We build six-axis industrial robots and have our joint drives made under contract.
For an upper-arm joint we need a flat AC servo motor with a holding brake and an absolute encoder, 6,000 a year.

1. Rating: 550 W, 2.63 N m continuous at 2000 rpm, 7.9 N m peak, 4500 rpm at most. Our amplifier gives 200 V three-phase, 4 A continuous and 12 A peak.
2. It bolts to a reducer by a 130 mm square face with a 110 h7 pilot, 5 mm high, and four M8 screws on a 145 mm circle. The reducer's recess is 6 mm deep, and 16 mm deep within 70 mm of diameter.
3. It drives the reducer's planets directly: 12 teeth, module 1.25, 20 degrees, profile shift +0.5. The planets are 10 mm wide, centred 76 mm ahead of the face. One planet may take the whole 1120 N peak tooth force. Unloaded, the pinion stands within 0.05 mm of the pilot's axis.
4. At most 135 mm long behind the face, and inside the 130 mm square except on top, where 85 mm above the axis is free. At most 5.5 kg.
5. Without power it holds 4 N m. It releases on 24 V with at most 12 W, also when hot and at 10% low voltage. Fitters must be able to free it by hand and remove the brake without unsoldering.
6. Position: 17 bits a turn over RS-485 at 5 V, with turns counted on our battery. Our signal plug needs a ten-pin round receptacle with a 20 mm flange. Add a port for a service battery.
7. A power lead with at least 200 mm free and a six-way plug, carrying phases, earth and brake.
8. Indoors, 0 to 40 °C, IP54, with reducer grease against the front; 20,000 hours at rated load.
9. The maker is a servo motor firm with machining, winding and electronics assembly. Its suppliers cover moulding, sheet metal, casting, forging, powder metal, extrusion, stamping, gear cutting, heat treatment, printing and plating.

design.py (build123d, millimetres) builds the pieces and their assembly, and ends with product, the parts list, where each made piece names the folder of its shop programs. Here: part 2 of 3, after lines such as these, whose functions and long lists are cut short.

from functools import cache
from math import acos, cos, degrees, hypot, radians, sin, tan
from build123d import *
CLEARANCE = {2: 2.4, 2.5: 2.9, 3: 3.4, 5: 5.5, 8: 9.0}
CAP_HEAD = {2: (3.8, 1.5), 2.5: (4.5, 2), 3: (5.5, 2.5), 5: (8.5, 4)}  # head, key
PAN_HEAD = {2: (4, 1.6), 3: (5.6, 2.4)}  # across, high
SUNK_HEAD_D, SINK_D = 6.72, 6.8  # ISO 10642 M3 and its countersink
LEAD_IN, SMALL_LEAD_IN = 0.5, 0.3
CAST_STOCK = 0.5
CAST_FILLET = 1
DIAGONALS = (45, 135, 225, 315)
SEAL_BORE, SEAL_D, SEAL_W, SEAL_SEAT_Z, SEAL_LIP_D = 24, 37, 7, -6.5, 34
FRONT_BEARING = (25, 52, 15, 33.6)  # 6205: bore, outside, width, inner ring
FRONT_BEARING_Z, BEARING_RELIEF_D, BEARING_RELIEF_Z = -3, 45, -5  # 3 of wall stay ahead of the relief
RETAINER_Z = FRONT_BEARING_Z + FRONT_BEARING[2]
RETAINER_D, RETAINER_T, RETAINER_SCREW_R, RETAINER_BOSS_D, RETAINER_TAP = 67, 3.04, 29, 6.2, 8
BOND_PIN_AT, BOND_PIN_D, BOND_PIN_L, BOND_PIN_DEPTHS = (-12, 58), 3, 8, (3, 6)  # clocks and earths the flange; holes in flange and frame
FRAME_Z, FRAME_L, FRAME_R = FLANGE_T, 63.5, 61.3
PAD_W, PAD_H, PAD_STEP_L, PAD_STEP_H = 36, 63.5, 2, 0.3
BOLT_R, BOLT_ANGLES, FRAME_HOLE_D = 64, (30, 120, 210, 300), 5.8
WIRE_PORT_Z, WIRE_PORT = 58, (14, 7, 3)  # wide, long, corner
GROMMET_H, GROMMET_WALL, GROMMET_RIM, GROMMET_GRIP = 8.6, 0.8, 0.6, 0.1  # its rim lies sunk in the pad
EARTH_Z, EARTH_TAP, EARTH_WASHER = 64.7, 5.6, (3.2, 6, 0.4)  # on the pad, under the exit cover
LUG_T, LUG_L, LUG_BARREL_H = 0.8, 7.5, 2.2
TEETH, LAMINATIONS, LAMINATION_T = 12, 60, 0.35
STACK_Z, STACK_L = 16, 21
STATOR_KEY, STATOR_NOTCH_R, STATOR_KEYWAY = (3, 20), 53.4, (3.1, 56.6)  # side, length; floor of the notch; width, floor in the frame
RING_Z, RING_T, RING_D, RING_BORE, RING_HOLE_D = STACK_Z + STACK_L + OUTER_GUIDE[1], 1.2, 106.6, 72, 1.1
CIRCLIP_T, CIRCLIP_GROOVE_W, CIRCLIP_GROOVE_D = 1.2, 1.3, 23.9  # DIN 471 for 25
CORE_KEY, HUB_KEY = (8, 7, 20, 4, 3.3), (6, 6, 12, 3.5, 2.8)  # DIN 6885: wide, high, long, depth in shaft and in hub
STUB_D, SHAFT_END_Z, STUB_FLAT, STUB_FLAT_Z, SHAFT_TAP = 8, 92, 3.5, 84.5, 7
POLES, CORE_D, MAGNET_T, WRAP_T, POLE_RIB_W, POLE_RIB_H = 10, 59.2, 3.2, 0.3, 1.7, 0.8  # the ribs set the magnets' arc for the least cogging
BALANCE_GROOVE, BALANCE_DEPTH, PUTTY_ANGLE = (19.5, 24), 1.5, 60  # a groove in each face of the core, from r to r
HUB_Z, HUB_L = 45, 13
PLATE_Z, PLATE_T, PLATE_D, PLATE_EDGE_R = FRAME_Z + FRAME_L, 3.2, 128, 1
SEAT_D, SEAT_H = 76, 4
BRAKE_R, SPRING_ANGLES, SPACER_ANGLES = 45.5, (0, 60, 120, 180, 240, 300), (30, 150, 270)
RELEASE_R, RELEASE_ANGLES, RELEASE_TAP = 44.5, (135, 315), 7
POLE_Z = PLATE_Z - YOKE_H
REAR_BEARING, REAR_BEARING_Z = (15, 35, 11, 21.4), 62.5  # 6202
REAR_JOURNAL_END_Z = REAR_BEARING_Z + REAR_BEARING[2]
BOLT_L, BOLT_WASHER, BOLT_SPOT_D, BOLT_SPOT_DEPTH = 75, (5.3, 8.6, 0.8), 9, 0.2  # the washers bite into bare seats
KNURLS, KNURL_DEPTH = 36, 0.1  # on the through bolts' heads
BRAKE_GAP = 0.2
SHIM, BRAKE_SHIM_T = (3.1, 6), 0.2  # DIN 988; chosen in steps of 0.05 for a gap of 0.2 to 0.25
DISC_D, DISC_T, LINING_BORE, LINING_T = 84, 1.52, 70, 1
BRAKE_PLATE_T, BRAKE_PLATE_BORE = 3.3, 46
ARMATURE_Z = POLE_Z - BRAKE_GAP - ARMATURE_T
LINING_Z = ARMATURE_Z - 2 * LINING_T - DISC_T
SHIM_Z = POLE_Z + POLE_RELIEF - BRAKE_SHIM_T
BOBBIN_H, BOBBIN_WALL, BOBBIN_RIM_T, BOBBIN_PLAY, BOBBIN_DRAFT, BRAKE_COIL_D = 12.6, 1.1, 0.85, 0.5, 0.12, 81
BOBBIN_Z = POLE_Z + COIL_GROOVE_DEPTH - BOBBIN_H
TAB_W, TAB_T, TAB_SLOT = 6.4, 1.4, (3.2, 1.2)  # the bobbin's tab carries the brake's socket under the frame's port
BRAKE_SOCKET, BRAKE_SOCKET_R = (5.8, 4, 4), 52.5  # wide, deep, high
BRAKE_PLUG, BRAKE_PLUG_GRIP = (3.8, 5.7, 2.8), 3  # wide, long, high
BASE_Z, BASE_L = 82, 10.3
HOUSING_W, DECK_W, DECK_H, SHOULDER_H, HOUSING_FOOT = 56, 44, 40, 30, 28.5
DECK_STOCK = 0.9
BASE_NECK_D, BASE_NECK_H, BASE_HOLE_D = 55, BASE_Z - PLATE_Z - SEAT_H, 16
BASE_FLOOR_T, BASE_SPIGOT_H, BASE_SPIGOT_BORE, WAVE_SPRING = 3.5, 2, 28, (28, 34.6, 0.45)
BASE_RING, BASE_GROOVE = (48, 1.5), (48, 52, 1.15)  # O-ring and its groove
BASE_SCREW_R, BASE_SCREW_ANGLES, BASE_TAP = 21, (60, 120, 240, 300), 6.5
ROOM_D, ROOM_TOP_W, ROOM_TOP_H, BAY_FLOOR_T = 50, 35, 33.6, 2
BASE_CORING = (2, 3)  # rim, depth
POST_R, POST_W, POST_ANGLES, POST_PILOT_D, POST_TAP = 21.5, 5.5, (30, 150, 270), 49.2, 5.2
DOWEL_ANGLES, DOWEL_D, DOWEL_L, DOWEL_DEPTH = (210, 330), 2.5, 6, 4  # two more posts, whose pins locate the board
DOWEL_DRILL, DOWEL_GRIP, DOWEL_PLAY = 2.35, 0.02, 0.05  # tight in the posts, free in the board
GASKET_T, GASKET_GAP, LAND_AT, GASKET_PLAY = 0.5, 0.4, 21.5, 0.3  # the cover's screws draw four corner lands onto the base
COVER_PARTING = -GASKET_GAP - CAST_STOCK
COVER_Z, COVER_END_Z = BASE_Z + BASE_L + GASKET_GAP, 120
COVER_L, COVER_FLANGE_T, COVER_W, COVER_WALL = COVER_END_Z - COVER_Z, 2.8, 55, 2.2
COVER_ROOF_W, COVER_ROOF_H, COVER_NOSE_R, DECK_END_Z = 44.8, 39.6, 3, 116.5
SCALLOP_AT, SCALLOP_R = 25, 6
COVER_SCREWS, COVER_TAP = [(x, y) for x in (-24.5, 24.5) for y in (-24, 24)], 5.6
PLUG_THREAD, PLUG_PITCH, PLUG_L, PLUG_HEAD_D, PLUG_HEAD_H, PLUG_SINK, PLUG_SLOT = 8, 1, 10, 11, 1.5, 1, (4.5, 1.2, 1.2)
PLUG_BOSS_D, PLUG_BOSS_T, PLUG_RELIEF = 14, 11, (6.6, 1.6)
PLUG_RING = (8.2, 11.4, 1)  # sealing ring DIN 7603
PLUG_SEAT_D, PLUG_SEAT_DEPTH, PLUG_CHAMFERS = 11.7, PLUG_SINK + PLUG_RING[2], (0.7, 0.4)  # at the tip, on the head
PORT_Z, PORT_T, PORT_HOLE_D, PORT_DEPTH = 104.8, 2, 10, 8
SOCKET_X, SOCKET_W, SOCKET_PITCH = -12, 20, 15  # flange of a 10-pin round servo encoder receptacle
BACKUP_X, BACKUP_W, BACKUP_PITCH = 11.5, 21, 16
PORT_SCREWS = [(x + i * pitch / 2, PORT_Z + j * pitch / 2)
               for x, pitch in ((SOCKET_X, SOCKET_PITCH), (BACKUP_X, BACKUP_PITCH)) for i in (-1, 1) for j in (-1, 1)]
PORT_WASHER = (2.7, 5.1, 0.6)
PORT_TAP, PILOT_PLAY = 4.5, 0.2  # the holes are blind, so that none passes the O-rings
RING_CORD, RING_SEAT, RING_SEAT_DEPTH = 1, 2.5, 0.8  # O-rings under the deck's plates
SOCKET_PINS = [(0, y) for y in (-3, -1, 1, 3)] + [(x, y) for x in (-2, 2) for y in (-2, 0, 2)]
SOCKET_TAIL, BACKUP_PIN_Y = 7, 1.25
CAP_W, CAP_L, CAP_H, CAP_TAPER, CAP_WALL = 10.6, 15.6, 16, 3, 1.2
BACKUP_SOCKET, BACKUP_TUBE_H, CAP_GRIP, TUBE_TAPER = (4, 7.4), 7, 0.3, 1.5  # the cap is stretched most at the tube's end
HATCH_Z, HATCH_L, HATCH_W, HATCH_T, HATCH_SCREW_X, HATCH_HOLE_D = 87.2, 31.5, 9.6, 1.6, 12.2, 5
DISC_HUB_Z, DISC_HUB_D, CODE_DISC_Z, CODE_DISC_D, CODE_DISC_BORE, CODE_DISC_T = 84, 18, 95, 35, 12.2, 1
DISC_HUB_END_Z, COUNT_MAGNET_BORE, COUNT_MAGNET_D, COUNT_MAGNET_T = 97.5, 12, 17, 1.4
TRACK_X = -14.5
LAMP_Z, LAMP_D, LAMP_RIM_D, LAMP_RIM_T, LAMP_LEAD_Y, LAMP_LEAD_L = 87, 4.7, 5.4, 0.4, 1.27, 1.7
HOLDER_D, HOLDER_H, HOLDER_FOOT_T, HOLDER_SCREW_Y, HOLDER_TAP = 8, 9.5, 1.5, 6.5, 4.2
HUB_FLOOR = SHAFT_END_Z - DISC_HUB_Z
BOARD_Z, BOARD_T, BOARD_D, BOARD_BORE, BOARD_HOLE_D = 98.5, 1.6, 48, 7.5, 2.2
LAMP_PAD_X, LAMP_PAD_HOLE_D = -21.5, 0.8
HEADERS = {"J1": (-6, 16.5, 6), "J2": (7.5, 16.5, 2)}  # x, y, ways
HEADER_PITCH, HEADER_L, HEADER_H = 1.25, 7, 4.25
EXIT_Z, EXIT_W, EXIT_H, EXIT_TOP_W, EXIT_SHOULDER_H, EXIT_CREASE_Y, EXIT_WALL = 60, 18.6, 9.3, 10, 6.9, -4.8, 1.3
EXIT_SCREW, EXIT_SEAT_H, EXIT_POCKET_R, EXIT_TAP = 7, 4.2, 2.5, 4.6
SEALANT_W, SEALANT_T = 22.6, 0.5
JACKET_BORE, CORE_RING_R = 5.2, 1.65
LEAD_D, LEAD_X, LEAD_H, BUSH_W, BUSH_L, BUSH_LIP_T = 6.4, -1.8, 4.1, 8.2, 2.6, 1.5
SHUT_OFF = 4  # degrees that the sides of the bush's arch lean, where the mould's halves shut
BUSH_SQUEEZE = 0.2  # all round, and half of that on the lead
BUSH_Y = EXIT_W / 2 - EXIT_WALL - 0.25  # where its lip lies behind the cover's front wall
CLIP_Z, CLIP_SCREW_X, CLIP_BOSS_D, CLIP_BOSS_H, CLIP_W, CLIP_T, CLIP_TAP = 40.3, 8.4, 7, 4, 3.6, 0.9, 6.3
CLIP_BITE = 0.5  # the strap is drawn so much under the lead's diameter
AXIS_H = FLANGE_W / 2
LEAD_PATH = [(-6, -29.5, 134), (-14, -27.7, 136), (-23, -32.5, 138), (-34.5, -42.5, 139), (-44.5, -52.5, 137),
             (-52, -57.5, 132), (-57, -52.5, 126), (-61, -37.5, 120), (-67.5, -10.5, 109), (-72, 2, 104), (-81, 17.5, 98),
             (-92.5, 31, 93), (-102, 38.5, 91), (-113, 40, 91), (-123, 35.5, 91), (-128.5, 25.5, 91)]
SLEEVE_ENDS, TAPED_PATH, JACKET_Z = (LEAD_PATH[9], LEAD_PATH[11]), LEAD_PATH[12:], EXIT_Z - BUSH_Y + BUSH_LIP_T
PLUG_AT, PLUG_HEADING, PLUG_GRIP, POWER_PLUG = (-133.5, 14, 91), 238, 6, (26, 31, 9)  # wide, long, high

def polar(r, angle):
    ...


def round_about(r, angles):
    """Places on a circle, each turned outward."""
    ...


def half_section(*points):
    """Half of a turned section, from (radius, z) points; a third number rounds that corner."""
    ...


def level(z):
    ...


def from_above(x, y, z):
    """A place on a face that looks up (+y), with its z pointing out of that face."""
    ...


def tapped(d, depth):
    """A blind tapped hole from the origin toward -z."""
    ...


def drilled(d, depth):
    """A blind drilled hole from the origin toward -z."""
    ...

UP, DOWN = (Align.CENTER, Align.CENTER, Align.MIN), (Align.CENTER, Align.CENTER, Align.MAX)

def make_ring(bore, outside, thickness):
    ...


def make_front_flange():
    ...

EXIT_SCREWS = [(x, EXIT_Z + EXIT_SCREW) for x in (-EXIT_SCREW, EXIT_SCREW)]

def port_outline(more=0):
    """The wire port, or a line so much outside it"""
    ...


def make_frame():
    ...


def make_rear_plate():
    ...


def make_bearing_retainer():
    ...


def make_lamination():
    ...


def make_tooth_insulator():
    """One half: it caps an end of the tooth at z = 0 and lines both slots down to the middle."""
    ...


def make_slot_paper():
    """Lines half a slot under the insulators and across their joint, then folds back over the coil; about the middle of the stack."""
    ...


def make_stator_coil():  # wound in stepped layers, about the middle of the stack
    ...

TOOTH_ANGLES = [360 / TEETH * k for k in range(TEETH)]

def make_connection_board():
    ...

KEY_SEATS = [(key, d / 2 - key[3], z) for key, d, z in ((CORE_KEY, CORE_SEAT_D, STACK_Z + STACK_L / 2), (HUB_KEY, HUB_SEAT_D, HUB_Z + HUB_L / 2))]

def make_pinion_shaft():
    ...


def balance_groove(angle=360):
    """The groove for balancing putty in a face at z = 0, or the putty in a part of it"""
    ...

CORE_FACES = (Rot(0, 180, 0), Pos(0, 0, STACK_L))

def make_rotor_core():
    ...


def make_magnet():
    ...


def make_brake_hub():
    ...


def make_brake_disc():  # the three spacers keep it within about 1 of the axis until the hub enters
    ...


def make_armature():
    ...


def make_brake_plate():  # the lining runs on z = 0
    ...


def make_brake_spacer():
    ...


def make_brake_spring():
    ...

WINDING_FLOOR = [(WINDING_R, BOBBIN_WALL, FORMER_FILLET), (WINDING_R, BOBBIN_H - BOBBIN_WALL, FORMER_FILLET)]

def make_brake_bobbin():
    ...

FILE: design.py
def make_brake_coil():  # z = 0 is the bobbin's
    with BuildPart() as coil:
        revolve(half_section((BRAKE_COIL_D / 2, BOBBIN_H - BOBBIN_WALL), *WINDING_FLOOR[::-1], (BRAKE_COIL_D / 2, BOBBIN_WALL)), Axis.Z)
    return coil.part


# ======================================================================== encoder housing
def housing_outline(top=DECK_H):
    """The outline of the encoder's base and of its cover's flange."""
    lean = (HOUSING_W - DECK_W) / 2 / (DECK_H - SHOULDER_H)
    side = [(HOUSING_W / 2, -HOUSING_FOOT), (HOUSING_W / 2, SHOULDER_H), (DECK_W / 2 - (top - DECK_H) * lean, top)]
    with BuildSketch() as outline:
        Polygon(*side, *[(-x, y) for x, y in side[::-1]], align=None)
        fillet(outline.vertices().group_by(Axis.Y)[0], 1.5)
    return outline.sketch


def room_outline():
    """The room in the encoder: round about the disc, with a bay for the leads on top"""
    with BuildSketch() as room:
        Circle(ROOM_D / 2)
        Rectangle(ROOM_TOP_W, ROOM_TOP_H, align=(Align.CENTER, Align.MIN))
        fillet([v for v in room.vertices() if v.Y > 1], 1.5)
    return room.sketch


@cache
def base_coring():
    """Pockets under the four thick corners, facing the rear plate"""
    with BuildPart() as coring:
        with BuildSketch(level(-0.5)) as pockets:
            add(housing_outline())
            offset(amount=-BASE_CORING[0])
            Circle(BASE_NECK_D / 2 + 0.3, mode=Mode.SUBTRACT)
            Rectangle(ROOM_TOP_W + 2 * BASE_CORING[0], 2 * DECK_H, mode=Mode.SUBTRACT)
        extrude(pockets.sketch.faces(), BASE_CORING[1] + 0.5, dir=(0, 0, 1), taper=3)
    return coring.part


@cache
def base_casting():
    """Parted at z = 0, where the round neck meets the body."""
    top, face, neck_r = BASE_L + CAST_STOCK, -BASE_NECK_H - CAST_STOCK, BASE_NECK_D / 2
    spigot_r, recess_r, hole_r = REAR_BEARING[1] / 2 + CAST_STOCK, BASE_SPIGOT_BORE / 2, BASE_HOLE_D / 2
    inner, outer, floor = BASE_GROOVE[0] / 2, BASE_GROOVE[1] / 2, BASE_GROOVE[2] - BASE_NECK_H
    with BuildPart() as casting:
        extrude(housing_outline(DECK_H + DECK_STOCK), top, taper=1.5)
        extrude(level(top) * room_outline(), BAY_FLOOR_T - top, taper=3, mode=Mode.SUBTRACT)
        revolve(half_section((0, 0), (ROOM_D / 2 - 0.9, 0, 0.5), (ROOM_D / 2 - 0.75, BAY_FLOOR_T), (0, BAY_FLOOR_T)), Axis.Z, mode=Mode.SUBTRACT)
        revolve(half_section((hole_r, 0), (neck_r, 0), (neck_r - 0.2, face), (outer + 0.1, face), (outer, floor, 0.5), (inner, floor, 0.5),
                             (inner - 0.1, face), (spigot_r + 0.1, face), (spigot_r, face - BASE_SPIGOT_H), (recess_r, face - BASE_SPIGOT_H),
                             (recess_r - 0.3, -BASE_FLOOR_T, CAST_FILLET), (hole_r + 0.3, -BASE_FLOOR_T)), Axis.Z)
        with BuildSketch():  # posts for the board
            with round_about(POST_R + 1, POST_ANGLES + DOWEL_ANGLES):
                SlotCenterToCenter(2, POST_W + 0.8)
        extrude(amount=BOARD_Z - BASE_Z + CAST_STOCK, taper=1.5)
        add(base_coring(), mode=Mode.SUBTRACT)
    return casting.part


def port_seat(d):
    """A hole through the deck with a recess for an O-ring at its mouth"""
    with BuildPart() as seat:
        Cylinder(d / 2, PORT_DEPTH, align=DOWN)
        Cylinder((d + RING_SEAT) / 2, RING_SEAT_DEPTH, align=DOWN)
    return seat.part


HOLDER_SCREWS = [(TRACK_X, y) for y in (-HOLDER_SCREW_Y, HOLDER_SCREW_Y)]
BASE_SPIGOT_D = REAR_BEARING[1] - 0.01


def make_encoder_base():
    out, post_top, c = HOUSING_W, BOARD_Z - BASE_Z, SMALL_LEAD_IN
    spigot_r, spigot_end, pilot_r = BASE_SPIGOT_D / 2, -BASE_NECK_H - BASE_SPIGOT_H, POST_PILOT_D / 2
    with BuildPart() as base:
        add(base_casting())
        revolve(half_section((0, -out), (out, -out), (out, -BASE_NECK_H), (spigot_r, -BASE_NECK_H), (spigot_r, spigot_end + c),
                             (spigot_r - c, spigot_end), (0, spigot_end)), Axis.Z, mode=Mode.SUBTRACT)
        revolve(half_section((0, post_top), (pilot_r - c, post_top), (pilot_r, post_top - c), (pilot_r, BASE_L), (out, BASE_L), (out, out), (0, out)),
                Axis.Z, mode=Mode.SUBTRACT)
        with Locations(from_above(0, DECK_H, 0)):
            Box(out, out, 2, align=UP, mode=Mode.SUBTRACT)
        with Locations(from_above(0, DECK_H, HATCH_Z - BASE_Z)):
            add(port_seat(HATCH_HOLE_D), mode=Mode.SUBTRACT)
            with Locations((-HATCH_SCREW_X, 0), (HATCH_SCREW_X, 0)):
                Hole(2.5 / 2, PORT_TAP)
        with round_about(BASE_SCREW_R, BASE_SCREW_ANGLES):
            Cylinder(CLEARANCE[3] / 2, BASE_NECK_H, align=DOWN, mode=Mode.SUBTRACT)
        with Locations(*HOLDER_SCREWS):
            add(tapped(2, HOLDER_TAP), mode=Mode.SUBTRACT)
        with Locations(*[(x, y, BASE_L) for x, y in COVER_SCREWS]):
            add(tapped(2, COVER_TAP), mode=Mode.SUBTRACT)
        with Locations(level(post_top)):
            with round_about(POST_R, POST_ANGLES):
                add(tapped(2, POST_TAP), mode=Mode.SUBTRACT)
            with round_about(POST_R, DOWEL_ANGLES):
                Hole((DOWEL_D - DOWEL_GRIP) / 2, DOWEL_DEPTH + 0.5)
                add(drilled(DOWEL_DRILL, DOWEL_DEPTH + 1), mode=Mode.SUBTRACT)
    return base.part


@cache
def cover_room():
    """What the core forms in the encoder cover"""
    with BuildPart() as room:
        extrude(level(COVER_PARTING) * room_outline(), COVER_L - COVER_WALL - COVER_PARTING, taper=2)
        fillet(room.edges().group_by(Axis.Z)[-1], 0.6)
        back, boss_end, boss_r = COVER_L - COVER_WALL, COVER_L - PLUG_BOSS_T, PLUG_BOSS_D / 2
        revolve(half_section((0, boss_end), (boss_r - 0.5, boss_end), (boss_r, back, CAST_FILLET), (PLUG_BOSS_D, back), (PLUG_BOSS_D, COVER_L), (0, COVER_L)),
                Axis.Z, mode=Mode.SUBTRACT)
        with Locations(level(COVER_L)):  # cored, then drilled
            Cone(PLUG_THREAD / 2 - 0.8, PLUG_THREAD / 2 - 1.3, PLUG_BOSS_T + 0.5, align=DOWN)
    return room.part


@cache
def cover_casting():
    """Parted at the stock on its open end."""
    parting = COVER_PARTING
    with BuildPart() as casting:
        with BuildSketch(level(parting)) as body:
            Rectangle(COVER_W, COVER_W)
            Rectangle(COVER_ROOF_W, COVER_ROOF_H, align=(Align.CENTER, Align.MIN))
            with GridLocations(2 * SCALLOP_AT, 2 * SCALLOP_AT, 2, 2):
                Circle(SCALLOP_R - 0.4, mode=Mode.SUBTRACT)
            fillet([v for v in body.vertices() if v.Y < ROOM_TOP_H], 1)
        extrude(amount=COVER_L - parting)
        draft(casting.faces().filter_by(Plane.XY, reverse=True), level(parting), 1)
        roof = COVER_ROOF_H - (COVER_L - parting) * tan(radians(1))
        with BuildSketch(Plane.YZ):  # the roof rounds down into the back
            with Locations((roof - COVER_NOSE_R, COVER_L - COVER_NOSE_R)):
                Rectangle(2 * COVER_NOSE_R, 2 * COVER_NOSE_R, align=Align.MIN)
                Circle(COVER_NOSE_R + 0.06, mode=Mode.SUBTRACT)
        extrude(amount=DECK_W, both=True, mode=Mode.SUBTRACT)
        extrude(level(parting) * housing_outline(DECK_H + DECK_STOCK), COVER_FLANGE_T - parting, taper=1.5)
        with BuildSketch(level(parting)):  # the raised deck for the two ports
            with Locations((0, DECK_H + DECK_STOCK)):
                Rectangle(COVER_ROOF_W - 0.2, DECK_H - ROOM_TOP_H, align=(Align.CENTER, Align.MAX))
        extrude(amount=DECK_END_Z - COVER_Z - parting, taper=1)
        add(cover_room(), mode=Mode.SUBTRACT)
    return casting.part


def make_encoder_cover():
    with BuildPart() as cover:
        add(cover_casting())
        with Locations(level(-GASKET_GAP)):
            Box(2 * HOUSING_W, 2 * HOUSING_W, 1, align=DOWN, mode=Mode.SUBTRACT)
        with PolarLocations(0, 2, angular_range=180):  # the gasket's seat, between the lands
            Box(2 * HOUSING_W, 2 * LAND_AT, GASKET_GAP, align=DOWN, mode=Mode.SUBTRACT)
        with Locations(from_above(0, DECK_H, 0)):
            Box(HOUSING_W, 2 * COVER_L, 2, align=UP, mode=Mode.SUBTRACT)
        with Locations(*[from_above(x, DECK_H, PORT_Z - COVER_Z) for x in (SOCKET_X, BACKUP_X)]):
            add(port_seat(PORT_HOLE_D), mode=Mode.SUBTRACT)
        with Locations(*[from_above(x, DECK_H, z - COVER_Z) for x, z in PORT_SCREWS]):
            add(tapped(2.5, PORT_TAP), mode=Mode.SUBTRACT)
        with Locations(*COVER_SCREWS):
            Hole(CLEARANCE[2] / 2, COVER_FLANGE_T)
        with Locations(level(COVER_L)):
            CounterBoreHole(PLUG_THREAD / 2, PLUG_SEAT_D / 2, PLUG_SEAT_DEPTH, PLUG_BOSS_T)
    return cover.part


def make_cover_gasket():
    with BuildPart() as gasket:
        with BuildSketch():
            add(housing_outline())
            add(room_outline(), mode=Mode.SUBTRACT)
            pitch = 2 * (LAND_AT - GASKET_PLAY) + HOUSING_W
            with GridLocations(pitch, pitch, 2, 2):
                RectangleRounded(HOUSING_W, HOUSING_W, 0.5, mode=Mode.SUBTRACT)
        extrude(amount=GASKET_T)
    return gasket.part


def make_centre_plug():
    """M8 x 1; z = 0 is the underside of its head."""
    r, relief_r, head_r, (tip, edge) = PLUG_THREAD / 2, PLUG_RELIEF[0] / 2, PLUG_HEAD_D / 2, PLUG_CHAMFERS
    with BuildPart() as plug:
        revolve(half_section((0, -PLUG_L), (r - tip, -PLUG_L), (r, tip - PLUG_L), (r, -PLUG_RELIEF[1]), (relief_r, -PLUG_RELIEF[1]), (relief_r, 0),
                             (head_r, 0), (head_r, PLUG_HEAD_H - edge), (head_r - edge, PLUG_HEAD_H), (0, PLUG_HEAD_H)), Axis.Z)
        with BuildSketch(level(PLUG_HEAD_H)):  # cross recess, milled as two slots
            SlotOverall(*PLUG_SLOT[:2])
            SlotOverall(*PLUG_SLOT[:2], rotation=90)
        extrude(amount=-PLUG_SLOT[2], mode=Mode.SUBTRACT)
    return plug.part


# Pieces on the deck and on the pad stand on z = 0, with y toward the flange.
def make_pilot(hole_d):
    """A short collar that centres a plate and its O-ring in the deck's hole"""
    r = (hole_d - PILOT_PLAY) / 2
    with BuildPart() as collar:
        revolve(half_section((r, 0), (r, -1.2), (r - 0.2, -1.5), (r - 0.8, -1.5), (r - 0.9, 0)), Axis.Z)
    return collar.part


def make_narrow_cover():
    with BuildPart() as hatch:
        with BuildSketch():
            RectangleRounded(HATCH_L, HATCH_W, 2)
        extrude(amount=HATCH_T, taper=3)
        fillet(hatch.edges().group_by(Axis.Z)[-1], 0.3)
        with Locations((-HATCH_SCREW_X, 0), (HATCH_SCREW_X, 0)):
            Hole(CLEARANCE[2.5] / 2)
        with Locations(level(HATCH_T)):  # the mould's dimple in the middle
            Cylinder(1.3, 0.25, align=DOWN, mode=Mode.SUBTRACT)
        add(make_pilot(HATCH_HOLE_D))
    return hatch.part


TUBE_W, TUBE_L = CAP_W - 2 * CAP_WALL, CAP_L - 2 * CAP_WALL


def make_backup_port():
    with BuildPart() as port:
        with BuildSketch():
            RectangleRounded(BACKUP_W, BACKUP_W, 2.6)
        extrude(amount=PORT_T, taper=3)
        fillet(port.edges().group_by(Axis.Z)[-1], 0.4)
        with BuildSketch(level(PORT_T)):  # a low rim round the cap's foot
            SlotOverall(CAP_L + 2.3, CAP_W + 2.3, rotation=90)
            SlotOverall(CAP_L + 2 * CAP_GRIP, CAP_W + 2 * CAP_GRIP, rotation=90, mode=Mode.SUBTRACT)
        extrude(amount=0.4)
        with BuildSketch(level(PORT_T)):  # the tube that the cap grips
            SlotOverall(TUBE_L + CAP_GRIP, TUBE_W + CAP_GRIP, rotation=90)
        extrude(amount=BACKUP_TUBE_H, taper=TUBE_TAPER)
        with BuildSketch(level(PORT_T + BACKUP_TUBE_H)):
            SlotOverall(TUBE_L - 2.6, TUBE_W - 2.6, rotation=90)
        extrude(amount=-BACKUP_TUBE_H, taper=0.7, mode=Mode.SUBTRACT)
        add(make_pilot(PORT_HOLE_D))
        with BuildSketch():
            RectangleRounded(BACKUP_SOCKET[0] + PILOT_PLAY, BACKUP_SOCKET[1] + PILOT_PLAY, 1.6)
            with GridLocations(BACKUP_PITCH, BACKUP_PITCH, 2, 2):
                Circle(CLEARANCE[2.5] / 2)
        extrude(amount=PORT_T, mode=Mode.SUBTRACT)
    return port.part


def cap_room():
    with BuildPart() as room:
        with BuildSketch():
            SlotOverall(TUBE_L, TUBE_W, rotation=90)
        extrude(amount=CAP_H - CAP_WALL, taper=CAP_TAPER)
    return room.part


def make_backup_cap():
    with BuildPart() as cap:
        with BuildSketch():
            SlotOverall(CAP_L, CAP_W, rotation=90)
        extrude(amount=CAP_H, taper=CAP_TAPER)
        fillet(cap.edges().group_by(Axis.Z)[-1], 0.8)
        add(cap_room(), mode=Mode.SUBTRACT)
    return cap.part


# ======================================================================== encoder
DISC_SEAT_R = (COUNT_MAGNET_BORE - 0.04) / 2  # room for the magnet's glue; the glass is bonded by its face, and its bore stays free
DISC_HUB_OUTSIDE = [(DISC_SEAT_R - SMALL_LEAD_IN, DISC_HUB_END_Z - DISC_HUB_Z), (DISC_SEAT_R, DISC_HUB_END_Z - DISC_HUB_Z - SMALL_LEAD_IN),
                    (DISC_SEAT_R, CODE_DISC_Z - DISC_HUB_Z), (DISC_HUB_D / 2, CODE_DISC_Z - DISC_HUB_Z), (DISC_HUB_D / 2, 0)]
DISC_HUB_BORE = [(STUB_D / 2 + SMALL_LEAD_IN, 0), (STUB_D / 2, SMALL_LEAD_IN), (STUB_D / 2, HUB_FLOOR), (CLEARANCE[3] / 2, HUB_FLOOR)]


def make_disc_hub():
    with BuildPart() as hub:
        revolve(half_section(*DISC_HUB_BORE, (CLEARANCE[3] / 2, DISC_HUB_END_Z - DISC_HUB_Z), *DISC_HUB_OUTSIDE), Axis.Z)
        with Locations(from_above(0, 0, HATCH_Z - DISC_HUB_Z)):
            Cylinder(3 / 2, DISC_HUB_D, align=UP, mode=Mode.SUBTRACT)
    return hub.part


LAMP_STEP_H = LAMP_Z + LAMP_RIM_T - BASE_Z


def lamp_room():
    """The lamp's stepped bore and the notch for its leads"""
    with BuildPart() as room:
        revolve(half_section((0, 0), (LAMP_RIM_D / 2 + 0.2, 0), (LAMP_RIM_D / 2 + 0.1, LAMP_STEP_H), (LAMP_D / 2 + 0.15, LAMP_STEP_H),
                             (LAMP_D / 2 + 0.1, HOLDER_H), (0, HOLDER_H)), Axis.Z)
        with Locations((-HOLDER_D / 2, 0)):
            Box(HOLDER_D, 2 * LAMP_LEAD_Y + 1.3, 2.9, align=UP)
    return room.part


def make_lamp_holder():
    with BuildPart() as holder:
        with BuildSketch():
            SlotCenterToCenter(2 * HOLDER_SCREW_Y, 4.8, rotation=90)
        extrude(amount=HOLDER_FOOT_T)
        with BuildSketch():
            Circle(HOLDER_D / 2)
        extrude(amount=HOLDER_H, taper=1)
        add(lamp_room(), mode=Mode.SUBTRACT)
        with Locations((0, -HOLDER_SCREW_Y), (0, HOLDER_SCREW_Y)):
            Hole(BOARD_HOLE_D / 2)
    return holder.part


def make_encoder_board():
    with BuildPart() as board:
        add(make_ring(BOARD_BORE, BOARD_D, BOARD_T))
        with round_about(POST_R, POST_ANGLES):
            Hole(BOARD_HOLE_D / 2)
        with round_about(POST_R, DOWEL_ANGLES):
            Hole((DOWEL_D + DOWEL_PLAY) / 2)
        with Locations((LAMP_PAD_X, -LAMP_LEAD_Y), (LAMP_PAD_X, LAMP_LEAD_Y)):
            Hole(LAMP_PAD_HOLE_D / 2)
    return board.part


# ======================================================================== lead exit
def exit_shape(inset):
    """The exit cover's roofed block, or with an inset the room under it."""
    half, height, shoulder = EXIT_W / 2 - inset, EXIT_H - inset, EXIT_SHOULDER_H - inset
    top, out = EXIT_TOP_W / 2 - inset / 3, half + 0.01
    with BuildPart() as block:
        with BuildSketch():
            RectangleRounded(2 * half, 2 * half, 1.2 - inset / 2)
        extrude(amount=height, taper=1.5)
        with BuildSketch(Plane.XZ):
            for side in (1, -1):
                Polygon(*[(side * x, z) for x, z in ((top, height), (out, shoulder), (out, height))[::side]], align=None)
        extrude(amount=EXIT_W, both=True, mode=Mode.SUBTRACT)
        with BuildSketch(Plane.YZ):
            Polygon((EXIT_CREASE_Y + inset / 3, height), (-out, height), (-out, shoulder + 0.2), align=None)
        extrude(amount=EXIT_W, both=True, mode=Mode.SUBTRACT)
    return block.part


def screw_corners(r):
    """The two rear corners of the exit cover, round about its screws."""
    with BuildSketch() as corners:
        with Locations(*[(side * (EXIT_SCREW + r), -EXIT_SCREW - r) for side in (-1, 1)]):
            RectangleRounded(4 * r, 4 * r, r)
    return corners.sketch


def arch_foot(width, foot=0):
    """How wide an arch stands at its foot."""
    return width / cos(radians(SHUT_OFF)) + 2 * (LEAD_H - foot) * tan(radians(SHUT_OFF))


def arch(width, foot=0):
    """An opening that stands on the pad and is round about the lead."""
    (x, rise), half = polar(width / 2, SHUT_OFF), arch_foot(width, foot) / 2
    with BuildSketch() as opening:
        with BuildLine():
            Polyline((-x, LEAD_H + rise), (-half, foot), (half, foot), (x, LEAD_H + rise))
            ThreePointArc((x, LEAD_H + rise), (0, LEAD_H + width / 2), (-x, LEAD_H + rise))
        make_face()
    return opening.sketch


@cache
def exit_room():
    """The room for the cores and the arch for the bush"""
    with BuildPart() as room:
        add(exit_shape(EXIT_WALL))
        extrude(level(EXIT_H) * screw_corners(EXIT_POCKET_R + EXIT_WALL), -EXIT_H, taper=1, mode=Mode.SUBTRACT)
        extrude(Plane.XZ.offset(EXIT_WALL + 0.3 - EXIT_W / 2) * Pos(LEAD_X, 0) * arch(BUSH_W - 2 * BUSH_SQUEEZE), BUSH_L, dir=(0, 1, 0))
        # outside the wall the arch ends in a leaning face, on which the cavity shuts
        split(bisect_by=Plane((0, EXIT_W / 2, EXIT_H), z_dir=(0, *polar(1, SHUT_OFF))), keep=Keep.BOTTOM)
    return room.part


def make_exit_cover():
    with BuildPart() as cover:
        add(exit_shape(0))
        extrude(level(EXIT_H) * screw_corners(EXIT_POCKET_R), EXIT_SEAT_H - EXIT_H, taper=1.5, mode=Mode.SUBTRACT)
        add(exit_room(), mode=Mode.SUBTRACT)
        with Locations((-EXIT_SCREW, -EXIT_SCREW), (EXIT_SCREW, -EXIT_SCREW)):
            Hole(BOARD_HOLE_D / 2)
    return cover.part


def make_lead_bush():
    """Built lying on its back: z runs along the lead, y up from the pad."""
    with BuildPart() as bush:
        extrude(arch(BUSH_W, -BUSH_SQUEEZE), BUSH_L, dir=(0, 0, 1))
        with BuildSketch():  # lip
            Rectangle(BUSH_W + 2, LEAD_H + 1.2, align=(Align.CENTER, Align.MIN))
        extrude(amount=-BUSH_LIP_T)
        with Locations((0, LEAD_H)):
            Hole((LEAD_D - BUSH_SQUEEZE) / 2)
    return bush.part

def make_port_grommet():  # z = 0 is the pad
    with BuildPart() as grommet:
        extrude(port_outline(GROMMET_GRIP), -GROMMET_H)
        extrude(port_outline(GROMMET_RIM), -GROMMET_WALL)
        extrude(port_outline(-GROMMET_WALL), -GROMMET_H, mode=Mode.SUBTRACT)
    return grommet.part


# ======================================================================== bought parts
def hex_socket(key, top):
    with BuildSketch(level(top)) as socket:
        RegularPolygon(key / 2, 6, major_radius=False)
    return socket.sketch


def shank(d, length):
    return (0, -length), (0.38 * d, -length), (d / 2, 0.12 * d - length)


def make_cap_screw(d, length):
    head, key = CAP_HEAD[d]
    with BuildPart() as screw:
        revolve(half_section(*shank(d, length), (d / 2, 0), (head / 2, 0), (head / 2, 0.9 * d), (head / 2 - 0.08 * d, d), (0, d)), Axis.Z)
        extrude(hex_socket(key, d), -0.55 * d, mode=Mode.SUBTRACT)
    return screw.part


def make_through_bolt():
    with BuildPart() as bolt:
        add(make_cap_screw(5, BOLT_L))
        with BuildSketch(level(0.6)):  # the knurl on its head
            with PolarLocations(CAP_HEAD[5][0] / 2, KNURLS):
                RegularPolygon(1.5 * KNURL_DEPTH, 4)
        extrude(amount=5, mode=Mode.SUBTRACT)
    return bolt.part


def make_dowel():
    with BuildPart() as dowel:
        Cylinder(DOWEL_D / 2, DOWEL_L, align=UP)
        chamfer(dowel.edges().filter_by(GeomType.CIRCLE), DOWEL_D / 10)
    return dowel.part


def make_bond_pin():
    with BuildPart() as pin:
        add(make_ring(0.6 * BOND_PIN_D, BOND_PIN_D, BOND_PIN_L))
        chamfer(pin.edges().filter_by(GeomType.CIRCLE).group_by(SortBy.RADIUS)[-1], SMALL_LEAD_IN)
        Box(BOND_PIN_D, 0.2, BOND_PIN_L, align=(Align.MIN, Align.CENTER, Align.MIN), mode=Mode.SUBTRACT)
    return pin.part


def make_sunk_screw(length):
    with BuildPart() as screw:
        revolve(half_section(*shank(3, length), (1.5, 1.5 - SUNK_HEAD_D / 2), (SUNK_HEAD_D / 2, 0), (0, 0)), Axis.Z)
        extrude(hex_socket(2, 0), -1.3, mode=Mode.SUBTRACT)
    return screw.part


def make_set_screw(d, length):
    with BuildPart() as screw:
        revolve(half_section(*shank(d, length), (d / 2, 0), (0, 0)), Axis.Z)
        extrude(hex_socket(d / 2, 0), -0.39 * length, mode=Mode.SUBTRACT)
    return screw.part


def make_pan_screw(d, length):
    head, height = PAN_HEAD[d]
    with BuildPart() as screw:
        Cylinder(head / 2, height, align=UP)
        fillet(screw.edges().group_by(Axis.Z)[-1], 0.55 * height)
        revolve(half_section(*shank(d, length), (d / 2, 0), (0, 0)), Axis.Z)
        with BuildSketch(level(height)):
            Rectangle(0.55 * head, 0.13 * head)
            Rectangle(0.13 * head, 0.55 * head)
        extrude(amount=-0.6 * height, mode=Mode.SUBTRACT)
    return screw.part


def make_o_ring(bore, cord):
    with BuildPart() as ring:
        Torus((bore + cord) / 2, cord / 2)
    return ring.part


def make_inner_ring(bore, outside, width, shoulder):
    with BuildPart() as ring:
        add(make_ring(bore, shoulder, width))
        chamfer(ring.edges().filter_by(GeomType.CIRCLE).group_by(SortBy.RADIUS)[0], 0.6)
        with Locations(level(width / 2)):  # raceway
            Torus(shoulder / 2 + 0.18 * width, 0.28 * width, mode=Mode.SUBTRACT)
    return ring.part


def make_outer_ring(bore, outside, width, shoulder):
    """With its balls and seals."""
    r0, r1, r2, c = shoulder / 2 + 0.1, outside / 2 - 0.11 * (outside - bore), outside / 2, 0.6
    with BuildPart() as ring:
        revolve(half_section((r0, 0.3), (r1, 0.3), (r1, 0), (r2 - c, 0), (r2, c), (r2, width - c), (r2 - c, width),
                             (r1, width), (r1, width - 0.3), (r0, width - 0.3)), Axis.Z)
        with Locations(level(width / 2)):
            Torus(shoulder / 2 + 0.18 * width, 0.28 * width - 0.02)
    return ring.part


def make_shaft_seal():
    """Its open side, at z = 0, faces the reducer's grease."""
    r0, r1 = SEAL_BORE / 2, SEAL_D / 2
    with BuildPart() as seal:
        revolve(half_section((r1 - 0.3, 0), (r1, 0.5), (r1, SEAL_W), (r0, SEAL_W), (r0, SEAL_W - 0.5), (r0 + 1.2, SEAL_W - 1.8), (r0, 1.6),
                             (r0 + 0.8, 0.6), (r0 + 2.4, 0.6), (r0 + 2.4, SEAL_W - 1.5), (r1 - 1.4, SEAL_W - 1.5), (r1 - 1.4, 0)), Axis.Z)
    return seal.part


def make_circlip():
    with BuildPart() as clip:
        with BuildSketch():
            with Locations((0, -0.5)):
                Circle(CIRCLIP_GROOVE_D / 2 + 2.5)
            with Locations((0, CIRCLIP_GROOVE_D / 2 + 1.6)):
                RectangleRounded(9, 4.8, 1.5)
                with Locations((-2.6, 0.2), (2.6, 0.2)):
                    Circle(1, mode=Mode.SUBTRACT)
                Rectangle(1.4, 8, mode=Mode.SUBTRACT)
            Circle(CIRCLIP_GROOVE_D / 2, mode=Mode.SUBTRACT)
        extrude(amount=CIRCLIP_T)
    return clip.part


def make_key(width, height, length):
    with BuildPart() as key:
        with BuildSketch():
            SlotOverall(length, width, rotation=90)
        extrude(amount=height)
    return key.part


def make_stator_key():
    side, length = STATOR_KEY
    with BuildPart() as key:
        Box(side, side, length, align=(Align.MIN, Align.CENTER, Align.CENTER))
    return key.part


def make_wave_spring():
    """Three waves of 68 N a mm, 3.3 high when free: in its room of 2 it presses with 88 N."""
    bore, outside, t = WAVE_SPRING
    rise = PLATE_Z + SEAT_H - BASE_SPIGOT_H - REAR_JOURNAL_END_Z - t
    rim = lambda r: Edge.make_spline([(*polar(r, a), rise / 2 + (rise / 2 + 0.1) * cos(radians(3 * a))) for a in range(0, 360, 15)], periodic=True)
    with BuildPart() as spring:
        add(Solid.extrude(Face.make_surface_from_curves(rim(bore / 2), rim(outside / 2)), (0, 0, t)))
    return spring.part


def make_earth_lug():
    """Its barrel is cranked up and points toward +y."""
    with BuildPart() as lug:
        with BuildSketch():
            Circle(2.8)
            Rectangle(2.6, 5, align=(Align.CENTER, Align.MIN))
            Circle(1.6, mode=Mode.SUBTRACT)
        extrude(amount=LUG_T)
        with BuildSketch(Plane.XZ.offset(-LUG_L)):
            with Locations((0, LUG_BARREL_H)):
                Circle(1.55)
                Circle(0.75, mode=Mode.SUBTRACT)
        extrude(amount=3.5)
    return lug.part


def make_brake_plug():
    """Two ways, keyed by a rib; z = 0 is its socket's, and it enters toward -y."""
    (width, length, height), (_, depth, socket_h) = BRAKE_PLUG, BRAKE_SOCKET
    with BuildPart() as plug:
        with Locations((0, depth / 2 - BRAKE_PLUG_GRIP, socket_h / 2)):
            Box(width, length, height, align=(Align.CENTER, Align.MIN, Align.CENTER))
            Box(width / 2 + 0.5, length, 1, align=(Align.MIN, Align.MIN, Align.CENTER))
    return plug.part


def make_brake_socket():
    """A side-entry header, open toward +y; its two tails pass the bobbin's tab."""
    with BuildPart() as socket:
        Box(*BRAKE_SOCKET, align=UP)
        add(make_brake_plug(), mode=Mode.SUBTRACT)
        with Locations(*[(x, 0) for x in header_ways(2)]):
            Box(0.4, 0.4, TAB_T + 1.5, align=DOWN)
    return socket.part


def make_lamp():
    """TO-46 can with a collimating lens, standing on its rim."""
    with BuildPart() as lamp:
        Cylinder(LAMP_D / 2, 5.6, align=UP)
        fillet(lamp.edges().group_by(Axis.Z)[-1], 1.8)
        Cylinder(LAMP_RIM_D / 2, LAMP_RIM_T, align=UP)
        with Locations((0, -LAMP_LEAD_Y), (0, LAMP_LEAD_Y)):
            Cylinder(0.23, LAMP_LEAD_L, align=DOWN)
    return lamp.part


def header_ways(ways):
    return [(k - (ways - 1) / 2) * HEADER_PITCH for k in range(ways)]


def make_header(ways):
    """A side-entry board header with its latched plug in it; the wires leave toward +y."""
    width = (ways - 1) * HEADER_PITCH + 4.5
    with BuildPart() as header:
        with Locations((0, -1.5)):
            Box(width, HEADER_L - 3, HEADER_H, align=UP)
        with Locations((0, 0, 0.4)):
            Box(width - 2, HEADER_L, HEADER_H - 1.2, align=UP)
        with Locations((0, 1, HEADER_H - 1)):
            Box(width / 3, 4, 1.4, align=UP)
    return header.part


def make_socket_shell():
    with BuildPart() as shell:
        with BuildSketch():
            RectangleRounded(SOCKET_W, SOCKET_W, 2.5)
            with GridLocations(SOCKET_PITCH, SOCKET_PITCH, 2, 2):
                Circle(2.7 / 2, mode=Mode.SUBTRACT)
        extrude(amount=PORT_T)
        Cylinder(5.8, 9, align=UP)
        with BuildSketch(level(6)):  # three bayonet lugs
            Circle(6.4)
            with PolarLocations(6, 3, 105):
                Rectangle(4, 6.4, mode=Mode.SUBTRACT)
        extrude(amount=2.7)
        Cylinder(PORT_HOLE_D / 2 - 0.05, 4, align=DOWN)
        Hole(4.4)
        with Locations(level(PORT_T + 1)):
            Cylinder(5.1, 9, align=UP, mode=Mode.SUBTRACT)
            with round_about(5.1, (65, 180, 320)):  # keys
                Box(1, 0.8, 5, align=UP)
    return shell.part


def make_socket_insert():
    with BuildPart() as insert:
        with Locations(level(-4)):
            Cylinder(4.4, 4 + PORT_T + 1, align=UP)
        with Locations(*[(x, y, -SOCKET_TAIL) for x, y in SOCKET_PINS]):
            Cylinder(0.35, SOCKET_TAIL + 7.5, align=UP)
    return insert.part


def make_backup_socket():
    width, length = BACKUP_SOCKET
    with BuildPart() as socket:
        with BuildSketch(level(-3)):
            RectangleRounded(width, length, 1.5)
        extrude(amount=3 + PORT_T)
        with BuildSketch(level(PORT_T)):
            RectangleRounded(width + 0.6, length + 0.8, 1.8)
            RectangleRounded(width - 1, length - 1, 0.5, mode=Mode.SUBTRACT)
        extrude(amount=BACKUP_TUBE_H)
        with Locations(*[(0, y, -5) for y in (-BACKUP_PIN_Y, BACKUP_PIN_Y)]):
            Box(0.64, 0.64, 12, align=UP)
    return socket.part


def make_sealant():
    with BuildPart() as bead:
        with BuildSketch():
            RectangleRounded(SEALANT_W, SEALANT_W, 3)
        extrude(amount=SEALANT_T)
        fillet(bead.edges().group_by(Axis.Z)[-1], SEALANT_T - 0.1)
        with BuildSketch():
            RectangleRounded(EXIT_W, EXIT_W, 1.2)
            with Locations((LEAD_X, 0)):
                Rectangle(arch_foot(BUSH_W, -BUSH_SQUEEZE), BUSH_Y + BUSH_L, align=(Align.CENTER, Align.MIN))
        extrude(amount=SEALANT_T, mode=Mode.SUBTRACT)
    return bead.part


def make_clip():
    """A cable tie with a mounting head, whose screw stands at the origin."""
    loop_x = LEAD_X - CLIP_SCREW_X
    with BuildPart() as clip:
        Cylinder(CLIP_BOSS_D / 2, CLIP_BOSS_H, align=UP)
        with Locations((loop_x / 2 + 1, 0, CLIP_BOSS_H)):
            Box(-loop_x - 2, 5.4, 2.2, align=DOWN)
        with BuildSketch(Plane.XZ):
            with Locations((loop_x, LEAD_H)):
                Circle(LEAD_D / 2 + CLIP_T)
        extrude(amount=CLIP_W / 2, both=True)
        with Locations(Pos(loop_x, 0, LEAD_H) * Rot(90, 0, 0)):
            Hole((LEAD_D - CLIP_BITE) / 2)
        Hole(3.2 / 2)
    return clip.part


def make_power_plug():
    """Six-way keyed housing; its wires enter at x = 0 and it mates toward +x."""
    width, length, height = POWER_PLUG
    with BuildPart() as plug:
        Box(19, width, height, align=(Align.MIN, Align.CENTER, Align.CENTER))
        Box(length, width - 3, height - 1, align=(Align.MIN, Align.CENTER, Align.CENTER))
        with Locations((8.5, 6, height / 2)):  # raised latch pad
            Box(length - 10, 14, 1.2, align=(Align.MIN, Align.CENTER, Align.CENTER))
        with Locations((2, 0, 0)):  # panel ears
            Box(2, width + 12, 5)
        with BuildSketch(Plane.YZ.offset(length)):
            with GridLocations(7, 3.8, 3, 2):
                RectangleRounded(5.6, 3, 0.8)
        extrude(amount=-14, mode=Mode.SUBTRACT)
        with BuildSketch(Plane.YZ):
            Circle(LEAD_D / 2)
        extrude(amount=PLUG_GRIP, mode=Mode.SUBTRACT)
    return plug.part


PLUG_WAY = Vector(*polar(1, PLUG_HEADING), 0)


@cache
def lead_curve():
    """The hanging part of the power lead, from the clip to the plug, about the plug's place."""
    points = [(LEAD_X, CLIP_W / 2 - CLIP_Z, AXIS_H + PAD_H + LEAD_H), *LEAD_PATH, PLUG_AT]
    return Edge.make_spline([Vector(p) - Vector(PLUG_AT) for p in points], [(0, 1, 0), PLUG_WAY], scale=False)


def across_lead(point):
    """The plane square to the lead where it passes a point."""
    spot = Vector(point) - Vector(PLUG_AT)
    way = lead_curve().tangent_at(spot)
    return Plane(spot, x_dir=way.cross(Vector(0, 0, 1)), z_dir=way)


def make_power_lead():
    """The lead's jacket; its six cores are among the cables."""
    start = Plane(lead_curve() @ 0, z_dir=(0, 1, 0))
    with BuildSketch() as section:
        Circle(LEAD_D / 2)
        Circle(JACKET_BORE / 2, mode=Mode.SUBTRACT)
    with BuildPart() as lead:
        sweep(start * section.sketch, lead_curve())
        extrude(start * section.sketch, CLIP_Z - CLIP_W / 2 - JACKET_Z)
        extrude(across_lead(PLUG_AT) * section.sketch, PLUG_GRIP)
    return lead.part


def make_sleeve():
    """Shrink sleeve on the lead, about the plug's place."""
    ends = [across_lead(point) for point in SLEEVE_ENDS]
    with BuildPart() as sleeve:
        with BuildSketch(ends[0]):
            Circle(LEAD_D / 2 + 0.4)
            Circle(LEAD_D / 2, mode=Mode.SUBTRACT)
        sweep(path=lead_curve().trim(*[lead_curve().param_at_point(end.origin) for end in ends]))
    return sleeve.part


def make_tape():
    """Tape wound from the lead onto the plug's back, about the plug's place."""
    planes = [across_lead(point) for point in (*TAPED_PATH, PLUG_AT)]
    width, _, height = POWER_PLUG
    outside = [(8, 7.9, 3.8), (7.8, 7.7, 3.7), (8.6, 8, 3.8), (14, 9, 3.8), (width + 1.2, height + 2.4, 1.5)]
    with BuildPart() as tape:
        for less, mode in ((0, Mode.ADD), (1.2, Mode.SUBTRACT)):
            for plane, (w, h, r) in zip(planes, outside):
                with BuildSketch(plane):
                    RectangleRounded(w - less, h - less, r - less / 2)
            loft(mode=mode)
        with BuildSketch(planes[-1]):
            RectangleRounded(*outside[-1])
            Rectangle(width, height, mode=Mode.SUBTRACT)
        extrude(amount=8.4)
        with BuildSketch(planes[-1].offset(0.4)):  # over the ears
            RectangleRounded(width + 13.2, 6.4, 1)
            Rectangle(width, height, mode=Mode.SUBTRACT)
        extrude(amount=3.4)
        with Locations(Rot(0, 0, PLUG_HEADING)):
            add(make_power_plug(), mode=Mode.SUBTRACT)
    return tape.part


# ======================================================================== places
MOTOR = Location((0, 0, AXIS_H), (90, 0, 0))
FLIP = Rot(180, 0, 0)
FRONT, REAR, TOP = [0, 1, 0], [0, -1, 0], [0, 0, 1]


def at(z, r=0, angle=0):
    """A place at z along the shaft, on a circle, turned outward."""
    return MOTOR * Rot(0, 0, angle) * Pos(r, 0, z)


def at_xy(x, y, z):
    return MOTOR * Pos(x, y, z)


def on_top(x, height, z):
    return MOTOR * from_above(x, height, z)


def point(x, y, z):
    """A point of the motor in the product's frame."""
    return [round(x, 3), round(-z, 3), round(AXIS_H + y, 3)]


def wire(d, colour, *stations):
    """A wire through (point, direction) stations in motor coordinates."""
    return {"d": d, "finish": f"{colour} plastic", "through": [["frame", point(*p), [round(v, 4) for v in (x, -z, y)]] for p, (x, y, z) in stations]}


def copies(name, count):
    return [f"{name}-{k + 1}" for k in range(count)]


def put(names, way=None, travel=0):
    return {"put": [names] if isinstance(names, str) else names} | ({"from": way, "travel": travel} if way else {})


if __name__ == "__main__":
    lamination, insulator, paper, coil, magnet = make_lamination(), make_tooth_insulator(), make_slot_paper(), make_stator_coil(), make_magnet()
    putty, dowel, spacer, spring, lining = balance_groove(PUTTY_ANGLE), make_dowel(), make_brake_spacer(), make_brake_spring(), make_ring(LINING_BORE, DISC_D, LINING_T)
    bolt, bolt_washer, deck_screw, deck_washer = make_through_bolt(), make_ring(*BOLT_WASHER), make_cap_screw(2.5, 6), make_ring(*PORT_WASHER)
    retainer_screw, brake_screw, base_screw, cover_screw = make_sunk_screw(10), make_sunk_screw(16), make_cap_screw(3, 10), make_cap_screw(2, 8)
    holder_screw, board_screw, exit_screw, release_plug = make_pan_screw(2, 5), make_pan_screw(2, 6), make_pan_screw(2, 8), make_set_screw(5, 5)
    port_ring, brake_shim = make_o_ring(PORT_HOLE_D, RING_CORD), make_ring(*SHIM, BRAKE_SHIM_T)
    tooth_ends = [end for a in TOOTH_ANGLES for end in (at(STACK_Z, 0, a) * FLIP, at(STACK_Z + STACK_L, 0, a))]
    deck_seats = [on_top(x, DECK_H + PORT_T, z) for x, z in PORT_SCREWS] + [on_top(x, DECK_H + HATCH_T, HATCH_Z) for x in (-HATCH_SCREW_X, HATCH_SCREW_X)]
    earth_seat, brake_socket_seat = on_top(0, PAD_H, EARTH_Z), at_xy(0, BRAKE_SOCKET_R, BOBBIN_Z) * Rot(0, 180, 0)
    core_key_seat, hub_key_seat = [on_top(0, floor, z) for _, floor, z in KEY_SEATS]
    board_top, clip_top, bolt_seat = BOARD_Z + BOARD_T, PAD_H + CLIP_BOSS_H, PLATE_Z + PLATE_T - BOLT_SPOT_DEPTH

    assembly = Compound(children=[
        at(0) * make_front_flange(),  # Front flange-1
        at(FRAME_Z) * make_frame(),  # Frame-1
        at(PLATE_Z) * make_rear_plate(),  # Rear plate-1
        at_xy(*BOND_PIN_AT, FRAME_Z - BOND_PIN_DEPTHS[0]) * make_bond_pin(),  # Bond pin-1
        *[at(bolt_seat, BOLT_R, a) * bolt_washer for a in BOLT_ANGLES],  # Bolt washer
        *[at(bolt_seat + BOLT_WASHER[2], BOLT_R, a) * bolt for a in BOLT_ANGLES],  # Through bolt
        at(SEAL_SEAT_Z - SEAL_W) * make_shaft_seal(),  # Shaft seal-1
        at(FRONT_BEARING_Z) * make_outer_ring(*FRONT_BEARING),  # Front bearing outer ring-1
        at(FRONT_BEARING_Z) * make_inner_ring(*FRONT_BEARING),  # Front bearing inner ring-1
        at(RETAINER_Z) * make_bearing_retainer(),  # Bearing retainer-1
        *[at(RETAINER_Z + RETAINER_T - (SINK_D - SUNK_HEAD_D) / 2, RETAINER_SCREW_R, a) * retainer_screw for a in DIAGONALS],  # Retainer screw
        at(REAR_BEARING_Z) * make_outer_ring(*REAR_BEARING),  # Rear bearing outer ring-1
        at(REAR_BEARING_Z) * make_inner_ring(*REAR_BEARING),  # Rear bearing inner ring-1
        at(REAR_JOURNAL_END_Z) * make_wave_spring(),  # Wave spring-1
        *[at(STACK_Z + k * LAMINATION_T, 0, a) * lamination for a in TOOTH_ANGLES for k in range(LAMINATIONS)],  # Stator lamination
        *[end * insulator for end in tooth_ends],  # Tooth insulator
        *[at(STACK_Z + STACK_L / 2, 0, a) * side * paper for a in TOOTH_ANGLES for side in (Pos(), FLIP)],  # Slot paper
        at(STACK_Z + STACK_L / 2, STATOR_NOTCH_R) * make_stator_key(),  # Stator key-1
        *[at(STACK_Z + STACK_L / 2, 0, a) * coil for a in TOOTH_ANGLES],  # Stator coil
        at(RING_Z) * make_connection_board(),  # Connection board-1
        at(0) * make_pinion_shaft(),  # Pinion shaft-1
        core_key_seat * make_key(*CORE_KEY[:3]),  # Core key-1
        hub_key_seat * make_key(*HUB_KEY[:3]),  # Key-1
        at(FRONT_BEARING_Z - CIRCLIP_T, 0, 180) * make_circlip(),  # Circlip-1
        at(STACK_Z) * make_rotor_core(),  # Rotor core-1
        *[at(STACK_Z) * face * Rot(0, 0, 90 - PUTTY_ANGLE / 2) * putty for face in CORE_FACES],  # Balancing putty
        *[at(STACK_Z, 0, 360 / POLES * k) * magnet for k in range(POLES)],  # Magnet
        at(STACK_Z) * make_ring(CORE_D + 2 * MAGNET_T, CORE_D + 2 * (MAGNET_T + WRAP_T), STACK_L),  # Magnet wrap-1
        at(HUB_Z) * make_brake_hub(),  # Brake hub-1
        at(LINING_Z + LINING_T) * make_brake_disc(),  # Brake disc-1
        *[at(z) * lining for z in (LINING_Z, ARMATURE_Z - LINING_T)],  # Brake lining
        at(ARMATURE_Z) * make_armature(),  # Armature-1
        at(LINING_Z) * Rot(0, 180, 0) * make_brake_plate(),  # Brake plate-1
        *[at(LINING_Z, BRAKE_R, a) * spacer for a in SPACER_ANGLES],  # Brake spacer
        *[at(SHIM_Z, BRAKE_R, a) * brake_shim for a in SPACER_ANGLES],  # Brake shim
        *[at(LINING_Z - BRAKE_PLATE_T + (SINK_D - SUNK_HEAD_D) / 2, BRAKE_R, a) * FLIP * brake_screw for a in SPACER_ANGLES],  # Brake screw
        *[at(POLE_Z - BRAKE_GAP, BRAKE_R, a) * spring for a in SPRING_ANGLES],  # Brake spring
        at(BOBBIN_Z) * make_brake_bobbin(),  # Brake bobbin-1
        at(BOBBIN_Z) * make_brake_coil(),  # Brake coil-1
        brake_socket_seat * make_brake_socket(),  # Brake socket-1
        brake_socket_seat * make_brake_plug(),  # Brake plug-1
        *[at(PLATE_Z + PLATE_T, RELEASE_R, a) * release_plug for a in RELEASE_ANGLES],  # Release plug
        on_top(0, PAD_H, WIRE_PORT_Z) * make_port_grommet(),  # Port grommet-1
        earth_seat * make_ring(*EARTH_WASHER),  # Earth washer-1
        earth_seat * Pos(0, 0, EARTH_WASHER[2]) * make_earth_lug(),  # Earth lug-1
        earth_seat * Pos(0, 0, EARTH_WASHER[2] + LUG_T) * make_pan_screw(3, 6),  # Earth screw-1
        at(BASE_Z) * make_encoder_base(),  # Encoder base-1
        at(PLATE_Z + SEAT_H + BASE_GROOVE[2] / 2) * make_o_ring(*BASE_RING),  # Base O-ring-1
        *[at(BASE_Z, BASE_SCREW_R, a) * base_screw for a in BASE_SCREW_ANGLES],  # Base screw
        at_xy(TRACK_X, 0, BASE_Z) * make_lamp_holder(),  # Lamp holder-1
        at_xy(TRACK_X, 0, LAMP_Z) * make_lamp(),  # Encoder lamp-1
        *[at_xy(x, y, BASE_Z + HOLDER_FOOT_T) * holder_screw for x, y in HOLDER_SCREWS],  # Holder screw
        at(DISC_HUB_Z) * make_disc_hub(),  # Disc hub-1
        at(CODE_DISC_Z) * make_ring(CODE_DISC_BORE, CODE_DISC_D, CODE_DISC_T),  # Code disc-1
        at(CODE_DISC_Z + CODE_DISC_T) * make_ring(COUNT_MAGNET_BORE, COUNT_MAGNET_D, COUNT_MAGNET_T),  # Counting magnet-1
        at(DISC_HUB_END_Z) * make_cap_screw(3, 10),  # Hub screw-1
        on_top(0, STUB_FLAT + 5, HATCH_Z) * make_set_screw(3, 5),  # Hub set screw-1
        *[at(BOARD_Z - DOWEL_DEPTH, POST_R, a) * dowel for a in DOWEL_ANGLES],  # Board dowel
        at(BOARD_Z) * make_encoder_board(),  # Encoder board-1
        *[at(board_top, POST_R, a) * board_screw for a in POST_ANGLES],  # Board screw
        at_xy(*HEADERS["J1"][:2], board_top) * make_header(HEADERS["J1"][2]),  # Signal header-1
        at_xy(*HEADERS["J2"][:2], board_top) * make_header(HEADERS["J2"][2]),  # Battery header-1
        at(COVER_Z - (GASKET_GAP + GASKET_T) / 2) * make_cover_gasket(),  # Cover gasket-1
        at(COVER_Z) * make_encoder_cover(),  # Encoder cover-1
        *[at_xy(x, y, COVER_Z + COVER_FLANGE_T) * cover_screw for x, y in COVER_SCREWS],  # Cover screw
        at(COVER_END_Z - PLUG_SEAT_DEPTH) * make_ring(*PLUG_RING),  # Plug ring-1
        at(COVER_END_Z - PLUG_SINK) * make_centre_plug(),  # Centre plug-1
        on_top(SOCKET_X, DECK_H, PORT_Z) * make_socket_shell(),  # Signal socket-1
        on_top(SOCKET_X, DECK_H, PORT_Z) * make_socket_insert(),  # Socket insert-1
        on_top(BACKUP_X, DECK_H, PORT_Z) * make_backup_port(),  # Backup port-1
        on_top(BACKUP_X, DECK_H, PORT_Z) * make_backup_socket(),  # Backup socket-1
        on_top(BACKUP_X, DECK_H + PORT_T, PORT_Z) * make_backup_cap(),  # Backup cap-1
        *[on_top(x, DECK_H - RING_SEAT_DEPTH / 2, PORT_Z) * port_ring for x in (SOCKET_X, BACKUP_X)],  # Port O-ring
        on_top(0, DECK_H, HATCH_Z) * make_narrow_cover(),  # Narrow cover-1
        on_top(0, DECK_H - RING_SEAT_DEPTH / 2, HATCH_Z) * make_o_ring(HATCH_HOLE_D, RING_CORD),  # Cover O-ring-1
        *[seat * deck_washer for seat in deck_seats],  # Deck washer
        *[seat * Pos(0, 0, PORT_WASHER[2]) * deck_screw for seat in deck_seats],  # Deck screw
        at_xy(LEAD_X, PAD_H, EXIT_Z - BUSH_Y) * Rot(0, 180, 0) * make_lead_bush(),  # Lead bush-1
        on_top(0, PAD_H, EXIT_Z) * make_exit_cover(),  # Exit cover-1
        *[on_top(x, PAD_H + EXIT_SEAT_H, z) * exit_screw for x, z in EXIT_SCREWS],  # Exit screw
        on_top(0, PAD_H, EXIT_Z) * make_sealant(),  # Sealant-1
        on_top(CLIP_SCREW_X, PAD_H, CLIP_Z) * make_clip(),  # Lead clip-1
        on_top(CLIP_SCREW_X, clip_top, CLIP_Z) * make_ring(3.2, 6, 0.5),  # Clip washer-1
        on_top(CLIP_SCREW_X, clip_top + 0.5, CLIP_Z) * make_pan_screw(3, 10),  # Clip screw-1
        Pos(PLUG_AT) * make_power_lead(),  # Power lead-1
        Pos(PLUG_AT) * make_sleeve(),  # Lead sleeve-1
        Pos(PLUG_AT) * Rot(0, 0, PLUG_HEADING) * make_power_plug(),  # Power plug-1
        Pos(PLUG_AT) * make_tape(),  # Tape wrap-1
    ])

    def made(folder, material, finish, **more):
        return {"folder": folder, "material": material, "finish": finish} | more

    def bought(name, material=None, finish=None, grams=None, **more):
        return {k: v for k, v in {"bought": name, "material": material, "finish": finish, "grams": grams}.items() if v} | more

    plug_thread = lambda male, start, end: {"male": male, "d": PLUG_THREAD, "pitch": PLUG_PITCH, "from": [0, 0, start], "to": [0, 0, end]}
    stack = lambda tooth: copies("Stator lamination", TEETH * LAMINATIONS)[tooth * LAMINATIONS:(tooth + 1) * LAMINATIONS]
    pair = lambda name, tooth: copies(name, 2 * TEETH)[2 * tooth:2 * tooth + 2]
    coils, magnets, springs = copies("Stator coil", TEETH), copies("Magnet", POLES), copies("Brake spring", len(SPRING_ANGLES))
    outward = lambda angle: [round(cos(radians(angle)), 4), 0, round(sin(radians(angle)), 4)]
